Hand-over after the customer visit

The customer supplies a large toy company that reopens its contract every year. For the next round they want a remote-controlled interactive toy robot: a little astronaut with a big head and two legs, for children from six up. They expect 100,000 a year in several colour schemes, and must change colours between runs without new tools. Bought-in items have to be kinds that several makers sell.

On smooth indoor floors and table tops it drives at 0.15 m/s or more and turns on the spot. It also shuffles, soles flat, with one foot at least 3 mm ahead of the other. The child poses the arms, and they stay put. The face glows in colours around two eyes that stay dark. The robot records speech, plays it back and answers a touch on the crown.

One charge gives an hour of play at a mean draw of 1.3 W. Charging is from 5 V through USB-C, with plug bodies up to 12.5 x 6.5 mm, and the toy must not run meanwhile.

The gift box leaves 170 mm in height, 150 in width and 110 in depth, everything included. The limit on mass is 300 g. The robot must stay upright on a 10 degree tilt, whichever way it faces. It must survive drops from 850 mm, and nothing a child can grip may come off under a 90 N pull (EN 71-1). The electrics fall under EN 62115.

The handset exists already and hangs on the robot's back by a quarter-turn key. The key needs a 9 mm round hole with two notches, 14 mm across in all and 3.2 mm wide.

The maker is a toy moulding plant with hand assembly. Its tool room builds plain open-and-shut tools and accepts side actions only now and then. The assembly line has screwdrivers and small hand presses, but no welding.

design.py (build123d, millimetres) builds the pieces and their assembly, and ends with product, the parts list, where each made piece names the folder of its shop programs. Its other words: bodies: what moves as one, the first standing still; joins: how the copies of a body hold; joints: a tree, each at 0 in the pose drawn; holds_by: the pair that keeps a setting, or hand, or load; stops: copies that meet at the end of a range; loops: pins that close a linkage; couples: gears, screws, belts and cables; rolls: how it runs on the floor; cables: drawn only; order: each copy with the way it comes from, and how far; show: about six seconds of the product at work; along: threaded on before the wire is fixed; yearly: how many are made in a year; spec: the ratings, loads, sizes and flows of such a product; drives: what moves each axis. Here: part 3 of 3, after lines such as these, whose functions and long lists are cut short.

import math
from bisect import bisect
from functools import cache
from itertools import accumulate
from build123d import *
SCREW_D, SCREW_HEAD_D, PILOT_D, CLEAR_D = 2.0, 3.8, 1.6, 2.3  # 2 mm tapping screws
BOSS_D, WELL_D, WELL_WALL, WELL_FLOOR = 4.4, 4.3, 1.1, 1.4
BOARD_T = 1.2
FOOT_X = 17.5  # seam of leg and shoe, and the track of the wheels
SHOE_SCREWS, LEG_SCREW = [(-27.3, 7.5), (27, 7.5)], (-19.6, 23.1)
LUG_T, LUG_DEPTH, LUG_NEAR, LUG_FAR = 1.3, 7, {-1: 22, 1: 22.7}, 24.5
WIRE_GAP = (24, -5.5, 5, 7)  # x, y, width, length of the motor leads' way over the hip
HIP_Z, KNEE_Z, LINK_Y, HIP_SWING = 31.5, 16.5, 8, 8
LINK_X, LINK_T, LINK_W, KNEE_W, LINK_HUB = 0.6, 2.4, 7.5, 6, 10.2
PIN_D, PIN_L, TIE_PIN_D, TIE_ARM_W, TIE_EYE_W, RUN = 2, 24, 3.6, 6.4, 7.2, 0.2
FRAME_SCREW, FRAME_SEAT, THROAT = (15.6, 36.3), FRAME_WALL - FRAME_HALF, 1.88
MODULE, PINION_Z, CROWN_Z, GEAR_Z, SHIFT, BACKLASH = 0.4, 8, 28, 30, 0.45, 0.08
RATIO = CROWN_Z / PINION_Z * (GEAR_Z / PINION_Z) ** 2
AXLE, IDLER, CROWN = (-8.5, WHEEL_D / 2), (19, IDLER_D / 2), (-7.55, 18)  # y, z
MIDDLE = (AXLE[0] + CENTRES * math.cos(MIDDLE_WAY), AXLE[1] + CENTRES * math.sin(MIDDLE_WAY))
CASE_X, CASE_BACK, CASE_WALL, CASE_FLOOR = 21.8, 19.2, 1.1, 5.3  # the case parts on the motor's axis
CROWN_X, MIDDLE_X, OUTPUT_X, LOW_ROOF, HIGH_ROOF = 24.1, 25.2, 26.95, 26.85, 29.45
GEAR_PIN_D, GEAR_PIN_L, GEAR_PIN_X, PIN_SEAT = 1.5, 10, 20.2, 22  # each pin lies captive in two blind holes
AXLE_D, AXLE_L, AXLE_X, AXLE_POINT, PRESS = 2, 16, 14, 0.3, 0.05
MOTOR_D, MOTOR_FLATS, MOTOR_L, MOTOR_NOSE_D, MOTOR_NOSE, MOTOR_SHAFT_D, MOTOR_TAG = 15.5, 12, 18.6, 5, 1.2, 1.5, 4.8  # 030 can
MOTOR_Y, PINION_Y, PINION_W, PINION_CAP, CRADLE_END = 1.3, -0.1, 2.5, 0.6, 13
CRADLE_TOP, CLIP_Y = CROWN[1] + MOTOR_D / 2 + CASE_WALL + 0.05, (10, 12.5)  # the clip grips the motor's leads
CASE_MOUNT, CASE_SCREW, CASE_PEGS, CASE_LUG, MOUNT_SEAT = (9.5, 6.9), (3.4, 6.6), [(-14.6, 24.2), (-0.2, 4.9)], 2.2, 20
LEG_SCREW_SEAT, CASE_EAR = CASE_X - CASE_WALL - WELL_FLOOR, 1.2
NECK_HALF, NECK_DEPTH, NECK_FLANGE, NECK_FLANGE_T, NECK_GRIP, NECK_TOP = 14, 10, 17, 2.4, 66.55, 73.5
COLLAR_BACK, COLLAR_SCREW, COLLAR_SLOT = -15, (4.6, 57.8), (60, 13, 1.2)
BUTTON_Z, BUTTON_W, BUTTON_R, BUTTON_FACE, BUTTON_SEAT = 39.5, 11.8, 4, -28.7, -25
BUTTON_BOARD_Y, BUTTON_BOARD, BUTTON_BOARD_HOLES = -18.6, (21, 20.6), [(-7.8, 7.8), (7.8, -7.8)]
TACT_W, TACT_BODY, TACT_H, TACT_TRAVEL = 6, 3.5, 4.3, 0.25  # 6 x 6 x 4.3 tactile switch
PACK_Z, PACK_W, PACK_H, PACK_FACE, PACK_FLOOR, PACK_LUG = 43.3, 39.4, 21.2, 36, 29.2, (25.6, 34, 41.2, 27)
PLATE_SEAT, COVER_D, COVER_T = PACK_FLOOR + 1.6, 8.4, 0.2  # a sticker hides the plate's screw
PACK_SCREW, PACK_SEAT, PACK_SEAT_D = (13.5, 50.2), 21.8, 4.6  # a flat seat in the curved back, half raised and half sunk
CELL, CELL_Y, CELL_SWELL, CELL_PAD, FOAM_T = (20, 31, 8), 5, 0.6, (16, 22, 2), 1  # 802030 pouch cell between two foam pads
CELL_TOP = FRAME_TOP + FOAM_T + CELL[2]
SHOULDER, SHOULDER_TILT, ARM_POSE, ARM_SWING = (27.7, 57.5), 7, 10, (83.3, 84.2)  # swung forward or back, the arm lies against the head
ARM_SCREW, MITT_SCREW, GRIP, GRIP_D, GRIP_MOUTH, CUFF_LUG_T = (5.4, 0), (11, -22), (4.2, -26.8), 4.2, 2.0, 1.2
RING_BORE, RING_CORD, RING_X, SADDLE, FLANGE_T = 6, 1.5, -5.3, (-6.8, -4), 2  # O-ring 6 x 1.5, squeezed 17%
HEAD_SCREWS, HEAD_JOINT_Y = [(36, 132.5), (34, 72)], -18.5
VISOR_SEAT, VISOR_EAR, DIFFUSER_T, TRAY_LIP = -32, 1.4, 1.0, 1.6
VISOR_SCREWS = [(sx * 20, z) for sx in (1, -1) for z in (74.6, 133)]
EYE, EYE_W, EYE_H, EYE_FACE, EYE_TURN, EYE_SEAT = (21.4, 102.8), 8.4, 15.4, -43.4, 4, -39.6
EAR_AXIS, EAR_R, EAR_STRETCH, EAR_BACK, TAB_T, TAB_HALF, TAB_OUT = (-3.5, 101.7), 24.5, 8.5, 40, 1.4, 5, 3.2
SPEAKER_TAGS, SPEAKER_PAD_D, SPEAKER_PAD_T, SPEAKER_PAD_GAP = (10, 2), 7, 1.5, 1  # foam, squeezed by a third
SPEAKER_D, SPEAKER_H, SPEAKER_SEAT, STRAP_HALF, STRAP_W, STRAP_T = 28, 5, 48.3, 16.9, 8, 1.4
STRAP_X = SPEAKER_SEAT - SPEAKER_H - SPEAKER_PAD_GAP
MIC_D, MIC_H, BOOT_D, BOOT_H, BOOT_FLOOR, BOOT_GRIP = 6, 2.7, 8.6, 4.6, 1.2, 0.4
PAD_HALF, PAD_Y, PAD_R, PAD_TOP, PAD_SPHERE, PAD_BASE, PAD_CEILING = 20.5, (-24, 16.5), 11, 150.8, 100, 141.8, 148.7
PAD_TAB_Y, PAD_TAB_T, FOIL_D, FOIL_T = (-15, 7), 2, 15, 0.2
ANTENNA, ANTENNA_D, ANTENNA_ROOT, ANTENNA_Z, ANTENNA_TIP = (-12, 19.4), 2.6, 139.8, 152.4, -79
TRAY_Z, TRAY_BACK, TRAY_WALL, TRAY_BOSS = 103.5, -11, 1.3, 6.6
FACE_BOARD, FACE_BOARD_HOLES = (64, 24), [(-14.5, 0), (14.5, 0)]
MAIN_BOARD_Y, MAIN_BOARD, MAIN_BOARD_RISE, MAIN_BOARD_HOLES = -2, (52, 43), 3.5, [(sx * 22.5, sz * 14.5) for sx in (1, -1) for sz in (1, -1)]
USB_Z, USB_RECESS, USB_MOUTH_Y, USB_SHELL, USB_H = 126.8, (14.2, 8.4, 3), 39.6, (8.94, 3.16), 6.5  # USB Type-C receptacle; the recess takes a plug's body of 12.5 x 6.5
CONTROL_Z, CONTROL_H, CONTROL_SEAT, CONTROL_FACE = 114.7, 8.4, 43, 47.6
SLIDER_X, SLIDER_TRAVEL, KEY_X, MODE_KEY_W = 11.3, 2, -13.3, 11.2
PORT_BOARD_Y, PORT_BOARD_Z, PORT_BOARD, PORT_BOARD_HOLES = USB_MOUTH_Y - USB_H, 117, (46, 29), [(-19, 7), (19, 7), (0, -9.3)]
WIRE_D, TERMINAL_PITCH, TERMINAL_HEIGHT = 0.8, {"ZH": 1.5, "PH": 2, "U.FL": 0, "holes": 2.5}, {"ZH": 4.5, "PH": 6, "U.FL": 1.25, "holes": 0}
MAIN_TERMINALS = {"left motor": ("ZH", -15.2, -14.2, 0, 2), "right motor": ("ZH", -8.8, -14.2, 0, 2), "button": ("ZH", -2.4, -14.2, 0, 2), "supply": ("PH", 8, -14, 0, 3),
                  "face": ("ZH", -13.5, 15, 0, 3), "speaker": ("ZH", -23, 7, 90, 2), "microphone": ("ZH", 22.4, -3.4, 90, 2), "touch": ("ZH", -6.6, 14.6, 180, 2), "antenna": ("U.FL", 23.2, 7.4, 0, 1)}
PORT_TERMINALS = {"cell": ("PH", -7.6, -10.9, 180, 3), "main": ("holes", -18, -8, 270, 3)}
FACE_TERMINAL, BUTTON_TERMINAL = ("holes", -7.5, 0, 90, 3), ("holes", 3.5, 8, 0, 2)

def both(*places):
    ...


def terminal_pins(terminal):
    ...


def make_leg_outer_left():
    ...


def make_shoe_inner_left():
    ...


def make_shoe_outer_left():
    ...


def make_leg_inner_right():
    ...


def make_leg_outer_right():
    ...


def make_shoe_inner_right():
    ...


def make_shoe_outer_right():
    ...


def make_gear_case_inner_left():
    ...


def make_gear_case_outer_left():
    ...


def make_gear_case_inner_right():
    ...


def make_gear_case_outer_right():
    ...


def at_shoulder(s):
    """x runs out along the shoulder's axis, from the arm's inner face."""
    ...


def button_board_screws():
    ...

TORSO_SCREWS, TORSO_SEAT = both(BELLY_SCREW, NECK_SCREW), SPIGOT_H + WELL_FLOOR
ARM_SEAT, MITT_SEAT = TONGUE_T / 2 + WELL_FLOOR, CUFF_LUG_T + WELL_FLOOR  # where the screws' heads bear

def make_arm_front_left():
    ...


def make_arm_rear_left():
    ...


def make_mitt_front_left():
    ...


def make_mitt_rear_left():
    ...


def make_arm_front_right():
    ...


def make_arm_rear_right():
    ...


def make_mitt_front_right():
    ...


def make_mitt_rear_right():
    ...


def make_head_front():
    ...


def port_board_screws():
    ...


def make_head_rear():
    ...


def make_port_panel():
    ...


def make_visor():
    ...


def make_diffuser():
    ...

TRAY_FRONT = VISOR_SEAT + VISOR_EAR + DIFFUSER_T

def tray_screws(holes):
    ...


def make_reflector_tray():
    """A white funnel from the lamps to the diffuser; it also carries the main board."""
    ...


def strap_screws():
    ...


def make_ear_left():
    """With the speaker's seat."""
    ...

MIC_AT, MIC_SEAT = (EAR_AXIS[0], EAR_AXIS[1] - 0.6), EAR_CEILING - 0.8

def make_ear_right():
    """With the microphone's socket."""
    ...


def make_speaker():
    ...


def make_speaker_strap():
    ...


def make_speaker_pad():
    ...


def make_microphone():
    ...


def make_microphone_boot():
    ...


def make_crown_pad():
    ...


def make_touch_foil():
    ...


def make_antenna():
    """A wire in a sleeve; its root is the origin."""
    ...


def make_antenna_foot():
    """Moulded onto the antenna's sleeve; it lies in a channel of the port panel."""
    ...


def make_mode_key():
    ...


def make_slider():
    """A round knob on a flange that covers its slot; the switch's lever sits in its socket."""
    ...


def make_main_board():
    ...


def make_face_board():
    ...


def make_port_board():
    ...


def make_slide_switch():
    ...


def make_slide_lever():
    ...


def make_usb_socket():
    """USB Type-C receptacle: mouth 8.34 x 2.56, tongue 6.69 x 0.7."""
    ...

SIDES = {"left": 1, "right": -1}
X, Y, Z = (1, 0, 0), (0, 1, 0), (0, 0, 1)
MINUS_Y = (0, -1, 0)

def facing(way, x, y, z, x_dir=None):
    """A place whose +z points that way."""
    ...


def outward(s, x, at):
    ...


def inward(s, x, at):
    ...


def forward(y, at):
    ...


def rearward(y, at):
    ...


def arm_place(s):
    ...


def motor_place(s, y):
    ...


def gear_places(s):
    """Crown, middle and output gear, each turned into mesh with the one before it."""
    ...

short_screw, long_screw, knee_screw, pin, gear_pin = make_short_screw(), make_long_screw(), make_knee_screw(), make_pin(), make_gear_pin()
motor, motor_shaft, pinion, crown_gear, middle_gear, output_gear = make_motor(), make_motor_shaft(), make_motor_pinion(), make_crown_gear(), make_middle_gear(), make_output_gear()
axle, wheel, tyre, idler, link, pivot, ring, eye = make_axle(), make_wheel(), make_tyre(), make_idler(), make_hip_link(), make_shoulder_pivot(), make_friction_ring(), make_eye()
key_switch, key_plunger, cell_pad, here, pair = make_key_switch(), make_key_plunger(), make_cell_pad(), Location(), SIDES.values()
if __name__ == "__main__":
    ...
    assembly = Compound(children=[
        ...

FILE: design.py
        here * make_leg_outer_left(),  # Leg outer left-1
        here * make_shoe_inner_left(),  # Shoe inner left-1
        here * make_shoe_outer_left(),  # Shoe outer left-1
        here * make_gear_case_inner_left(),  # Gear case inner left-1
        here * make_gear_case_outer_left(),  # Gear case outer left-1
        here * make_leg_inner_right(),  # Leg inner right-1
        here * make_leg_outer_right(),  # Leg outer right-1
        here * make_shoe_inner_right(),  # Shoe inner right-1
        here * make_shoe_outer_right(),  # Shoe outer right-1
        here * make_gear_case_inner_right(),  # Gear case inner right-1
        here * make_gear_case_outer_right(),  # Gear case outer right-1
        *[motor_place(s, MOTOR_Y) * motor for s in pair],  # Motor
        *[motor_place(s, MOTOR_Y) * motor_shaft for s in pair],  # Motor shaft
        *[motor_place(s, PINION_Y) * pinion for s in pair],  # Motor pinion
        *[gear_places(s)[0] * crown_gear for s in pair],  # Crown gear
        *[gear_places(s)[1] * middle_gear for s in pair],  # Middle gear
        *[gear_places(s)[2] * output_gear for s in pair],  # Output gear
        *[outward(s, GEAR_PIN_X, at) * gear_pin for s in pair for at in (CROWN, MIDDLE)],  # Gear pin
        *[outward(s, AXLE_X, AXLE) * axle for s in pair],  # Axle
        *[outward(s, FOOT_X, AXLE) * wheel for s in pair],  # Drive wheel
        *[outward(s, FOOT_X, AXLE) * tyre for s in pair],  # Tyre
        *[outward(s, FOOT_X, IDLER) * idler for s in pair],  # Idler wheel
        arm_place(1) * make_arm_front_left(),  # Arm front left-1
        arm_place(1) * make_arm_rear_left(),  # Arm rear left-1
        arm_place(1) * make_mitt_front_left(),  # Mitt front left-1
        arm_place(1) * make_mitt_rear_left(),  # Mitt rear left-1
        arm_place(-1) * make_arm_front_right(),  # Arm front right-1
        arm_place(-1) * make_arm_rear_right(),  # Arm rear right-1
        arm_place(-1) * make_mitt_front_right(),  # Mitt front right-1
        arm_place(-1) * make_mitt_rear_right(),  # Mitt rear right-1
        *[arm_place(s) * Rot(0, 0, 90 - 90 * s) * pivot for s in pair],  # Shoulder pivot
        *[arm_place(s) * outward(s, RING_X, (0, 0)) * ring for s in pair],  # Friction ring
        here * make_head_front(),  # Head front-1
        here * make_head_rear(),  # Head rear-1
        here * make_port_panel(),  # Port panel-1
        here * make_visor(),  # Visor-1
        *[Pos(s * EYE[0], EYE_SEAT, EYE[1]) * Rot(0, 90 - 90 * s, 0) * eye for s in pair],  # Eye mask
        here * make_diffuser(),  # Diffuser-1
        here * make_reflector_tray(),  # Reflector tray-1
        forward(TRAY_BACK + BOARD_T, (0, TRAY_Z)) * make_face_board(),  # Face board-1
        rearward(MAIN_BOARD_Y, (0, TRAY_Z)) * make_main_board(),  # Main board-1
        here * make_ear_left(),  # Ear pod left-1
        here * make_ear_right(),  # Ear pod right-1
        outward(1, SPEAKER_SEAT, EAR_AXIS) * make_speaker(),  # Speaker-1
        outward(1, STRAP_X, EAR_AXIS) * make_speaker_pad(),  # Speaker pad-1
        facing((-1, 0, 0), STRAP_X, *EAR_AXIS, Z) * make_speaker_strap(),  # Speaker strap-1
        outward(-1, MIC_SEAT, MIC_AT) * make_microphone_boot(),  # Microphone boot-1
        outward(-1, MIC_SEAT - BOOT_FLOOR, MIC_AT) * make_microphone(),  # Microphone-1

        here * make_crown_pad(),  # Crown pad-1
        Pos(0, sum(PAD_Y) / 2, PAD_CEILING + 0.2) * make_touch_foil(),  # Touch foil-1
        Pos(*ANTENNA, ANTENNA_ROOT) * make_antenna(),  # Antenna-1
        Pos(*ANTENNA, ANTENNA_ROOT) * make_antenna_foot(),  # Antenna foot-1
        rearward(PORT_BOARD_Y - BOARD_T, (0, PORT_BOARD_Z)) * make_port_board(),  # Port board-1
        rearward(PORT_BOARD_Y, (0, USB_Z)) * make_usb_socket(),  # USB-C socket-1
        rearward(PORT_BOARD_Y, (SLIDER_X, CONTROL_Z)) * make_slide_switch(),  # Power switch-1
        rearward(PORT_BOARD_Y, (SLIDER_X, CONTROL_Z)) * make_slide_lever(),  # Power switch lever-1
        rearward(CONTROL_SEAT, (SLIDER_X, CONTROL_Z)) * make_slider(),  # Slider cap-1
        rearward(CONTROL_SEAT, (KEY_X, CONTROL_Z)) * make_mode_key(),  # Mode key-1
        *[place * long_screw for s in pair for place in (outward(s, CASE_X + CASE_LUG, CASE_MOUNT), inward(s, LEG_SCREW_SEAT, LEG_SCREW))],  # Long screw
        *[inward(s, FOOT_X - LUG_T - WELL_FLOOR, at) * long_screw for s in pair for at in SHOE_SCREWS],  # Long screw
        *[arm_place(s) * rearward(y, (s * x, z)) * long_screw for s in pair for (x, z), y in ((ARM_SCREW, ARM_SEAT), (MITT_SCREW, MITT_SEAT))],  # Long screw
        *[rearward(TORSO_SEAT, at) * long_screw for at in TORSO_SCREWS],  # Long screw
        *[rearward(TRAY_FRONT + TRAY_LIP, at) * long_screw for at in VISOR_SCREWS],  # Long screw
        *[rearward(HEAD_JOINT_Y + WELL_FLOOR, at) * long_screw for at in both(*HEAD_SCREWS)],  # Long screw
        *[forward(PORT_BOARD_Y - BOARD_T, at) * long_screw for at in port_board_screws()],  # Long screw
        *[outward(s, CASE_X + CASE_LUG, CASE_SCREW) * short_screw for s in pair],  # Short screw
        *[rearward(COLLAR_BACK + WELL_FLOOR, at) * short_screw for at in both(COLLAR_SCREW)],  # Short screw
        *[rearward(BUTTON_BOARD_Y + BOARD_T, at) * short_screw for at in button_board_screws()],  # Short screw
        *[forward(PACK_SEAT, at) * short_screw for at in both(PACK_SCREW)],  # Short screw
        *[rearward(TRAY_BACK + BOARD_T, at) * short_screw for at in tray_screws(FACE_BOARD_HOLES)],  # Short screw
        *[rearward(MAIN_BOARD_Y + BOARD_T, at) * short_screw for at in tray_screws(MAIN_BOARD_HOLES)],  # Short screw
        *[inward(1, STRAP_X - STRAP_T, at) * short_screw for at in strap_screws()],  # Short screw
        *[rearward(FRAME_SEAT, at) * short_screw for at in both(FRAME_SCREW)],  # Short screw
        rearward(PLATE_SEAT, (0, PACK_Z)) * short_screw,  # Short screw
    ])


# ======== The product
WHITE, BLACK, GREY, NATURAL, POM = "#ece8e2 plastic", "#232323 plastic", "#9a9690 plastic", "#f4f2ea plastic", "acetal (POM)"
MOTOR = "030 brushed DC motor 3.7 V, 0.6 mNm at 9000 rpm, with knurled shaft and 100 nF suppression capacitor"
TACT, SWITCH = "tactile switch 6 x 6 x 4.3, 1.6 N, with return dome", "slide switch SP3T 30 V 0.3 A, with detents"


def made(finish, *names, material="ABS"):
    return {name: {"folder": name.lower().replace(" ", "_"), "material": material, "finish": finish} for name in names}


def handed(*names):
    return [f"{name} {side}" for name in names for side in SIDES]


def copies(name, first, count=1):
    return [f"{name}-{k}" for k in range(first, first + count)]


def put(what, way=None, travel=None):
    return {"put": [what] if isinstance(what, str) else what, **({"from": way, "travel": travel} if way else {})}


def group(name, *steps):
    return {"group": name, "steps": list(steps)}


def hinge(name, on, moves, at, axis=X, **more):
    return {"name": name, "type": "hinge", "on": on, "moves": moves, "at": list(at), "axis": list(axis), **more}


def side_of(side):
    """Bodies, joins, joints and steps of one leg and one arm."""
    s = SIDES[side]
    n, out, inn = (3 - s) // 2, (s, 0, 0), (-s, 0, 0)
    one, own = lambda name: f"{name}-{n}", lambda name: f"{name} {side}-1"
    two = lambda name, first=1: copies(name, first + 2 * (n - 1), 2)
    tie_link, (arm_screw, mitt_screw) = "Pin link-1" if s > 0 else "Slot link-1", two("Long screw", 9)
    leg, wheel, middle, crown, rotor, idler, arm, link, second = (f"{side} {name}" for name in ("leg", "wheel", "middle gear", "crown gear", "rotor", "idler", "arm", "link", "second link"))
    shoulder, reach, (mount_screw, leg_screw) = at_shoulder(s), [ARM_POSE - ARM_SWING[0], ARM_POSE + ARM_SWING[1]], two("Long screw")
    return {
        "bodies": {
            link: [tie_link, two("Knee screw")[0]], second: [one("Hip link"), two("Knee screw")[1]],
            leg: [*map(own, ("Leg inner", "Leg outer", "Shoe inner", "Shoe outer", "Gear case inner", "Gear case outer")), one("Motor"), one("Short screw"), f"Pin-{n + 2}", *two("Gear pin"), *two("Long screw"), *two("Long screw", 5)],
            wheel: [*map(one, ("Axle", "Output gear", "Drive wheel", "Tyre"))], middle: [one("Middle gear")], crown: [one("Crown gear")], rotor: [one("Motor shaft"), one("Motor pinion")], idler: [one("Idler wheel")],
            arm: [*map(own, ("Arm front", "Arm rear", "Mitt front", "Mitt rear")), one("Shoulder pivot"), one("Friction ring"), arm_screw, mitt_screw]},
        # the tyre is stretched over a bead; pinion, gear and wheel sit on knurls, which are drawn plain
        "joins": [[one("Motor pinion"), one("Motor shaft"), "press"], [one("Output gear"), one("Axle"), "press"], [one("Drive wheel"), one("Axle"), "press"], [one("Tyre"), one("Drive wheel"), "press"]],
        "joints": [
            hinge(f"{side} hip", "torso", link, (s * 5, -s * LINK_Y, HIP_Z), range=[-HIP_SWING, HIP_SWING], holds_by="load"),  # the wheels swing it, and the friction of their gears holds it
            hinge(f"{side} second hip", "torso", second, (s * 5, s * LINK_Y, HIP_Z)),
            hinge(f"{side} knee", link, leg, (s * 7, -s * LINK_Y, KNEE_Z)),
            hinge(wheel, leg, wheel, (s * CASE_X, *AXLE)), hinge(middle, leg, middle, (s * MIDDLE_X, *MIDDLE)), hinge(crown, leg, crown, (s * CROWN_X, *CROWN)),
            hinge(rotor, leg, rotor, (s * CASE_X, MOTOR_Y, CROWN[1]), Y), hinge(idler, leg, idler, (s * FOOT_X, *IDLER)),
            hinge(f"{side} shoulder", "torso", arm, shoulder.position, Plane(shoulder).x_dir, range=reach, holds_by=[one("Friction ring"), "Torso front-1"])],
        "stops": [{"joint": f"{side} shoulder", "at": at, "between": [own(f"Arm {half}"), f"Head {half}-1"]} for at, half in zip(reach, ("front", "rear"))],
        "loops": [{"between": [second, leg], "at": [s * 7, s * LINK_Y, KNEE_Z], "axis": X}],
        "couples": [{"follows": middle, "drive": wheel, "ratio": -GEAR_Z / PINION_Z, "between": [one("Middle gear"), one("Output gear")]},
                    {"follows": crown, "drive": middle, "ratio": -GEAR_Z / PINION_Z, "between": [one("Crown gear"), one("Middle gear")]},
                    {"follows": rotor, "drive": crown, "ratio": -s * CROWN_Z / PINION_Z, "between": [one("Motor pinion"), one("Crown gear")]}],
        # 0.6 mN m running, and 1.0 at the bridge's limit of 0.43 A, through 49.2:1 at 60%; the controller ramps to full speed in 0.2 s
        "drives": [{"joint": wheel, "by": [one("Motor"), one("Motor shaft")], "rated": 0.018, "peak": 0.03, "speed": round(9000 * 6 / RATIO), "brake": False}],
        "order": [
            group(f"{side} motor", put([one("Motor"), one("Motor shaft")]), put(one("Motor pinion"), MINUS_Y, 6)),
            group(f"{side} axle", put(one("Axle")), put(one("Output gear"), out, 6)),
            group(wheel, put(one("Drive wheel")), put(one("Tyre"), inn, 8)),
            group(f"{side} gearbox", put(own("Gear case inner")), put(two("Gear pin"), out, 14), put(f"@{side} motor", out, 20), put(one("Crown gear"), out, 14), put(one("Middle gear"), out, 12),
                  put(f"@{side} axle", out, 20), put(own("Gear case outer"), out, 14), put(one("Short screw"), out, 16), put(f"@{wheel}", inn, 10)),
            group(leg, put(own("Leg inner")), put([tie_link, one("Hip link")], inn, 16), put(two("Knee screw"), out, 30), put(f"@{side} gearbox", out, 24), put(mount_screw, out, 20),
                  put(own("Shoe inner"), inn, 25), put(f"Pin-{n + 2}", out, 30), put(one("Idler wheel"), out, 20), put(own("Leg outer"), out, 22), put(leg_screw, inn, 28), put(own("Shoe outer"), out, 22), put(two("Long screw", 5), inn, 28)),
            group(f"{side} pivot", put(one("Shoulder pivot")), {"put": [one("Friction ring")], "in_place": "opened"}),
            group(arm, put(own("Arm front")), put(f"@{side} pivot", arm_back := list(Plane(arm_place(s)).y_dir), 12), put(own("Arm rear"), arm_back, 14), put(arm_screw, arm_back, 16),
                  put(own("Mitt front"), [-v for v in arm_back], 24), put(own("Mitt rear"), arm_back, 14), put(mitt_screw, arm_back, 20))],
    }


LEFT, RIGHT = side_of("left"), side_of("right")


# ======== Wires, 28 AWG. A way is a list of (place, heading), with the body before them if it isn't the torso.
UP, DOWN = Z, (0, 0, -1)


def wire(colour, *way):
    return {"d": WIRE_D, "finish": f"{colour} plastic", "through": [[(*body, "torso")[0], [round(v, 2) for v in at], list(heading)] for *body, at, heading in way]}


def main_pins(name):
    terminal = MAIN_TERMINALS[name]
    return [(-u, MAIN_BOARD_Y + BOARD_T + TERMINAL_HEIGHT[terminal[0]], TRAY_Z + v) for u, v in terminal_pins(terminal)]


def port_pins(name):
    terminal = PORT_TERMINALS[name]
    return [(-u, PORT_BOARD_Y - BOARD_T - TERMINAL_HEIGHT[terminal[0]], PORT_BOARD_Z + v) for u, v in terminal_pins(terminal)]


def up_the_neck(x, y, pin):
    """From under the neck to a socket at the main board's lower edge."""
    return [((x, y, 63), UP), ((x, y, NECK_TOP), UP), ((pin[0], pin[1] + 4, pin[2] - 4), UP), (pin, MINUS_Y)]


def motor_wires(side):
    """From the motor's tags through the clip on its cradle, over the hip and past the cell."""
    s, leg, tag_y, clip_z, wires = SIDES[side], f"{side} leg", MOTOR_Y + MOTOR_L + 1.1, CRADLE_TOP + WIRE_D / 2, []
    for k, (colour, pin) in enumerate(zip(("red", "black"), sorted(main_pins(f"{side} motor"), key=lambda p: s * p[0]))):
        x = s * (WIRE_GAP[0] - 0.5 + 1.1 * k)
        tag = [(leg, (x, tag_y, CROWN[1] + MOTOR_TAG), UP)] if k == 0 else [(leg, (s * 24.8, tag_y, CROWN[1] - MOTOR_TAG), UP), (leg, (x, tag_y, CROWN[1] + MOTOR_TAG), UP)]
        wires.append(wire(colour, *tag, (leg, (x, 16.5, clip_z), MINUS_Y), (leg, (x, CLIP_Y[0] - 0.5, clip_z), MINUS_Y), (leg, (x, -1, clip_z + 0.3), MINUS_Y), ((x, -4.6, 34.5), UP),
                          ((s * (19 + k), -4, 44), (-s * 0.6, 0, 1)), ((s * (11.4 + k), -3, 50.5 + k), (-s, 0.3, 1)), *up_the_neck(s * (3.4 + k), 3 + s, pin)))
    return wires


def harness():
    """The leads to the rear shell have loops, so that it can be laid aside before they are unplugged."""
    red_black, three, wires = ("red", "black"), ("red", "yellow", "black"), []
    for s, colour, pin in zip((1, 0, -1), ("red", "black", "white"), port_pins("cell")):
        wires.append(wire(colour, ((2 * s, CELL_Y - 11, CELL_TOP), UP), ((s, 0, 58), (0, 0.7, 1)), ((s, 6.5, 65), UP), ((s, 6.5, NECK_TOP), UP), ((30 + s, 16, 91), UP), ((pin[0] + 6, pin[1] - 6, pin[2] + s), (-1, 0, 0)), (pin, Y)))
    for k, ((u, v), colour, pin) in enumerate(zip(terminal_pins(BUTTON_TERMINAL), ("green", "black"), main_pins("button"))):
        wires.append(wire(colour, ((u, BUTTON_BOARD_Y + BOARD_T, BUTTON_Z + v), Y), ((u, -10, 52), (0, 1, 1)), *up_the_neck(0.5 + k, -1, pin)))
    for colour, start, pin in zip(("red", "black", "yellow"), port_pins("main"), main_pins("supply")):
        wires.append(wire(colour, (start, MINUS_Y), ((6, 22, start[2] + 20), (-1, 0, 0)), ((pin[0], 16, 104), DOWN), (pin, MINUS_Y)))
    for k, ((u, v), colour, pin) in enumerate(zip(terminal_pins(FACE_TERMINAL)[::-1], three, main_pins("face"))):
        wires.append(wire(colour, ((u, TRAY_BACK + BOARD_T, TRAY_Z + v), Y), ((u + 4 + k, -6, TRAY_Z + v + 5), UP), ((pin[0] - 12, -6, 126), (0.2, 0, 1)), ((pin[0] - 7, -1, 131.5), (0.7, 1, 0)), ((pin[0], pin[1] + 3.6, pin[2] + 3.6), DOWN), (pin, MINUS_Y)))
    for s, colour, speaker, microphone in zip((-1, 1), red_black, main_pins("speaker"), main_pins("microphone")):
        wires.append(wire(colour, ((SPEAKER_SEAT - 3.2, EAR_AXIS[0] + SPEAKER_TAGS[0], EAR_AXIS[1] + s * SPEAKER_TAGS[1]), (-1, 0, 0)), ((speaker[0] + 5, speaker[1] + 5, speaker[2]), (-1, 0, 0)), (speaker, MINUS_Y)))
        wires.append(wire(colour, ((BOOT_FLOOR + MIC_H - MIC_SEAT, MIC_AT[0], MIC_AT[1] + s), X), ((microphone[0] - 5, microphone[1] + 5, microphone[2]), X), (microphone, MINUS_Y)))
    (touch, _), (antenna,) = main_pins("touch"), main_pins("antenna")
    wires.append(wire("blue", ((2, 2, PAD_CEILING + 0.2 - FOIL_T), DOWN), ((touch[0], touch[1] + 6, touch[2] + 8), DOWN), (touch, MINUS_Y)))
    wires.append(wire("white", ((*ANTENNA, ANTENNA_ROOT), DOWN), ((-16, 25, 108), DOWN), ((antenna[0], 19, 100), MINUS_Y), ((antenna[0], 12, antenna[2] - 4), (0, -1, 1)), (antenna, MINUS_Y)))
    return wires


product = {
    "name": "Remote-controlled toy robot",
    "yearly": 100000,
    "pieces": {
        **made(WHITE, "Head front", "Head rear", "Port panel", "Torso front", "Torso rear", "Reflector tray", "Speaker strap", *handed("Arm front", "Arm rear", "Leg inner", "Leg outer")),
        **made(BLACK, "Crown pad", "Collar trim", "Chest button", "Backpack", "Socket plate", "Slider cap", "Mode key", *handed("Ear pod", "Mitt front", "Mitt rear", "Shoe inner", "Shoe outer")),
        **made(GREY, "Hip frame", *handed("Gear case inner", "Gear case outer")),
        **made("#1f1a1a plastic", "Visor", material="PC"),
        **made(BLACK, "Screw cover", material="PVC"), **made("#f1eeea plastic", "Antenna foot", material="PVC"), **made("#000000 plastic", "Eye mask"), **made("#fafafa plastic", "Diffuser", material="PS"),
        **made(GREY, "Hip link", "Pin link", "Slot link", "Idler wheel", material=POM), **made(NATURAL, "Output gear", "Drive wheel", "Shoulder pivot", material=POM),
        **made(NATURAL, "Motor pinion", "Crown gear", "Middle gear", material="PA6"),
        **made("black rubber", "Tyre", material="TPE"), **made("black rubber", "Microphone boot", material="silicone"), **made("grey foam", "Cell pad", "Speaker pad", material="foam"),
        **made("steel", "Axle", material="cold-heading steel C10C"), **made("copper", "Touch foil", material="copper"),
        **made("green plastic", "Main board", "Port board", "Button board", material="FR4"), **made("white plastic", "Face board", material="FR4"),
        "Motor": {"bought": MOTOR, "material": "steel", "finish": "zinc steel", "grams": 10.7},
        "Motor shaft": {"bought": MOTOR, "material": "steel", "finish": "steel", "grams": 0.3},
        "Battery": {"bought": "802030 lithium-polymer cell 3.7 V 0.4 Ah 5C, with its own protection circuit and thermistor", "finish": "aluminium", "grams": 9},
        "Speaker": {"bought": "speaker 28 x 5, 8 ohm 0.5 W", "finish": "steel", "grams": 5},
        "Microphone": {"bought": "electret microphone 6 x 2.7", "finish": "aluminium", "grams": 0.3},
        "Antenna": {"bought": "2.4 GHz wire antenna in a PVC sleeve, right-angled, with a U.FL lead", "material": "PVC", "finish": "#f1eeea plastic", "grams": 0.7},
        "USB-C socket": {"bought": "USB Type-C receptacle, 16 pins, upright, 5 V 3 A", "finish": "steel", "grams": 0.6},
        "Power switch": {"bought": SWITCH, "finish": "steel", "grams": 0.7}, "Power switch lever": {"bought": SWITCH, "finish": "black plastic", "grams": 0.1},
        "Tactile switch": {"bought": TACT, "finish": "black plastic", "grams": 0.2}, "Tactile switch plunger": {"bought": TACT, "finish": "black plastic", "grams": 0.05},
        "Friction ring": {"bought": f"ORING {RING_BORE}x{RING_CORD}"}, "Pin": {"bought": f"ISO2338 {PIN_D}x{PIN_L}"}, "Gear pin": {"bought": f"ISO2338 {GEAR_PIN_D}x{GEAR_PIN_L}"},
        "Short screw": {"bought": "TAPPING 2x6"}, "Long screw": {"bought": "TAPPING 2x8"},
        "Knee screw": {"bought": "washer-head tapping screw 2 x 6", "material": "steel", "finish": "zinc steel", "grams": 0.3, "threads": [{"male": True, "d": SCREW_D, "pitch": -0.9, "from": [0, 0, 0], "to": [0, 0, -6]}]},
    },
    "bodies": {"torso": ["Torso front-1"], **LEFT["bodies"], **RIGHT["bodies"], "chest button": ["Chest button-1", "Tactile switch plunger-1"],
               "mode key": ["Mode key-1", "Tactile switch plunger-2"], "slider": ["Slider cap-1", "Power switch lever-1"]},
    "joins": [*LEFT["joins"], *RIGHT["joins"], *[[pin, "Hip frame-1", "press"] for pin in copies("Pin", 1, 2)],
              ["Cell pad-1", "Hip frame-1", "glue"], *[["Battery-1", foam, "glue"] for foam in copies("Cell pad", 1, 2)], ["Touch foil-1", "Crown pad-1", "glue"],
              ["Speaker pad-1", "Speaker strap-1", "glue"], ["Screw cover-1", "Socket plate-1", "glue"], *[[mask, "Visor-1", "glue"] for mask in copies("Eye mask", 1, 2)],
              ["Antenna-1", "Antenna foot-1", "glue"],  # moulded on
              ["Antenna foot-1", "Port panel-1", "glue"], ["Microphone-1", "Microphone boot-1", "press"], ["Microphone boot-1", "Ear pod right-1", "press"],
              ["Tactile switch-1", "Button board-1", "solder"], *[[part, "Port board-1", "solder"] for part in ("Tactile switch-2", "Power switch-1", "USB-C socket-1")]],
    "joints": [*LEFT["joints"], *RIGHT["joints"],
               {"name": "chest button", "type": "slide", "on": "torso", "moves": "chest button", "at": [0, BUTTON_SEAT, BUTTON_Z], "axis": Y, "range": [0, TACT_TRAVEL], "holds_by": ["Tactile switch plunger-1", "Tactile switch-1"]},
               {"name": "mode key", "type": "slide", "on": "torso", "moves": "mode key", "at": [KEY_X, CONTROL_SEAT, CONTROL_Z], "axis": MINUS_Y, "range": [0, TACT_TRAVEL], "holds_by": ["Tactile switch plunger-2", "Tactile switch-2"]},
               {"name": "power slider", "type": "slide", "on": "torso", "moves": "slider", "at": [SLIDER_X, CONTROL_SEAT, CONTROL_Z], "axis": X, "range": [-SLIDER_TRAVEL, SLIDER_TRAVEL], "holds_by": ["Power switch lever-1", "Power switch-1"]}],
    "stops": [*LEFT["stops"], *RIGHT["stops"], {"joint": "left hip", "at": -HIP_SWING, "between": ["Pin link-1", "Torso front-1"]}, {"joint": "left hip", "at": HIP_SWING, "between": ["Hip link-1", "Torso rear-1"]}],
    "loops": [*LEFT["loops"], *RIGHT["loops"], {"between": ["right link", "left link"], "type": "slot", "at": [-LINK_X - LINK_T / 2, 0, HIP_Z], "axis": X, "along": Y}],
    "couples": [*LEFT["couples"], *RIGHT["couples"]],
    "drives": [*LEFT["drives"], *RIGHT["drives"]],
    "rolls": {"along": MINUS_Y, "wheels": [[f"{side} {joint}", f"{piece}-{n}"] for n, side in enumerate(SIDES, 1) for joint, piece in (("wheel", "Tyre"), ("idler", "Idler wheel"))]},
    # Rails: VBUS, 5 V 0.3 A from the USB-C socket, feeds the charger on the port board, which reads the cell's thermistor (third wire) and charges between 0 and 45 C in any
    # position of the switch. VBAT, 3.7 V 1.5 A at most from the protected cell, passes a 2 A fuse and a transistor, which the slide switch (play, off, try me) turns on and the charger holds off; it is also the stop.
    # +3V3, 0.1 A from the regulator, feeds controller, flash, receiver and touch chip, and the microphone through a pin of the controller.
    # Motors: one HR8833 bridge, limited to 0.43 A, and one pair each, through hip and neck. Speaker: PAM8302, one pair. Face lamps: +5V, 0.25 A from the step-up converter on the main board, through a transistor that is off in sleep; data and ground.
    # Inputs of the controller: chest button (pair through the neck), mode key (third wire from the port board), microphone (pair), touch foil (one wire), antenna (0.8 coax).
    "cables": [*motor_wires("left"), *motor_wires("right"), *harness()],
    # The gears are greased, and the wires laid and plugged, before each shell closes; the steps leave that out
    "order": [
        *LEFT["order"], *RIGHT["order"],
        group("button board", put("Button board-1"), put(["Tactile switch-1", "Tactile switch plunger-1"], MINUS_Y, 5)),
        group("chest", put("Torso front-1"), put("Collar trim-1", MINUS_Y, 16), put(copies("Short screw", 3, 2), Y, 24), put("Chest button-1", Y, 32), put("@button board", Y, 26), put(copies("Short screw", 5, 2), Y, 26)),
        group("back", put("Torso rear-1"), put("Backpack-1", Y, 14), put(copies("Short screw", 7, 2), MINUS_Y, 32)),
        group("strap", put("Speaker strap-1"), put("Speaker pad-1", X, 4)),
        group("left ear", put("Ear pod left-1"), put("Speaker-1", (-1, 0, 0), 14), put("@strap", (-1, 0, 0), 10), put(copies("Short screw", 15, 2), (-1, 0, 0), 14)),
        group("microphone", put("Microphone boot-1"), put("Microphone-1", X, 6)),
        group("right ear", put("Ear pod right-1"), put("@microphone", X, 14)),
        group("crown", put("Crown pad-1"), put("Touch foil-1", (0, 0, -1), 10)),
        group("face", put("Head front-1"), put("Visor-1", Y, 48), put(copies("Eye mask", 1, 2), Y, 48), put("Diffuser-1", Y, 36), put("Reflector tray-1", Y, 36), put(copies("Long screw", 17, 4), Y, 40),
              put("Face board-1", Y, 18), put(copies("Short screw", 9, 2), Y, 22), put("Main board-1", Y, 10), put(copies("Short screw", 11, 4), Y, 14), put("@left ear", Y, 32), put("@right ear", Y, 32), put("@crown", Y, 28)),
        group("port board", put("Port board-1"), put("USB-C socket-1", Y, 6), put(["Power switch-1", "Power switch lever-1"], Y, 6), put(["Tactile switch-2", "Tactile switch plunger-2"], Y, 6)),
        group("antenna", put("Antenna-1"), put("Antenna foot-1", DOWN, 6)),
        group("panel", put("Port panel-1"), put("@antenna", MINUS_Y, 14)),
        group("head rear", put("Head rear-1"), put("@panel", Y, 40), put(["Slider cap-1", "Mode key-1"], MINUS_Y, 60), put("@port board", MINUS_Y, 55), put(copies("Long screw", 25, 3), MINUS_Y, 50)),
        put("@left leg"), put(copies("Pin", 1, 2), (-1, 0, 0), 16), put("@right leg", (-1, 0, 0), 20), put("Hip frame-1", Z, 14), put("Cell pad-1", Z, 10), put("Battery-1", Z, 10), put("Cell pad-2", Z, 6),
        put("@chest", MINUS_Y, 40), put(copies("Short screw", 17, 2), Y, 40), put("@left arm", Y, 40), put("@right arm", Y, 40), put("@back", Y, 40), put(copies("Long screw", 13, 4), Y, 44),
        put("Socket plate-1", Y, 10), put("Short screw-19", Y, 14), put("Screw cover-1", Y, 8),
        put("@face", MINUS_Y, 65), put("@head rear", Y, 50), put(copies("Long screw", 21, 4), Y, 65)],
    "show": [
        {"move": {"power slider": SLIDER_TRAVEL, "chest button": TACT_TRAVEL}, "light": True, "seconds": 0.3},
        {"move": {"chest button": 0, "roll": 20, "left hip": -HIP_SWING, "left shoulder": 35, "right shoulder": -25}, "seconds": 0.7},
        {"move": {"roll": 45, "left hip": HIP_SWING, "left shoulder": -25, "right shoulder": 35}, "seconds": 0.8},
        {"move": {"roll": 70, "left hip": -HIP_SWING, "left shoulder": 35, "right shoulder": -25}, "seconds": 0.8},
        {"move": {"roll": 170, "left hip": 0, "left shoulder": 55, "right shoulder": 55}, "seconds": 1.3},
        {"move": {"roll": 60, "left shoulder": -65, "right shoulder": -65}, "seconds": 1.3},
        {"move": {"roll": 0, "left shoulder": 0, "right shoulder": 0, "power slider": 0}, "seconds": 1}],
    "spec": {"size": [None, None, 152], "grams": 240, "volts": 3.7, "watts": 1.3, "run_hours": 1, "use": "toy", "drop_mm": 850},
}
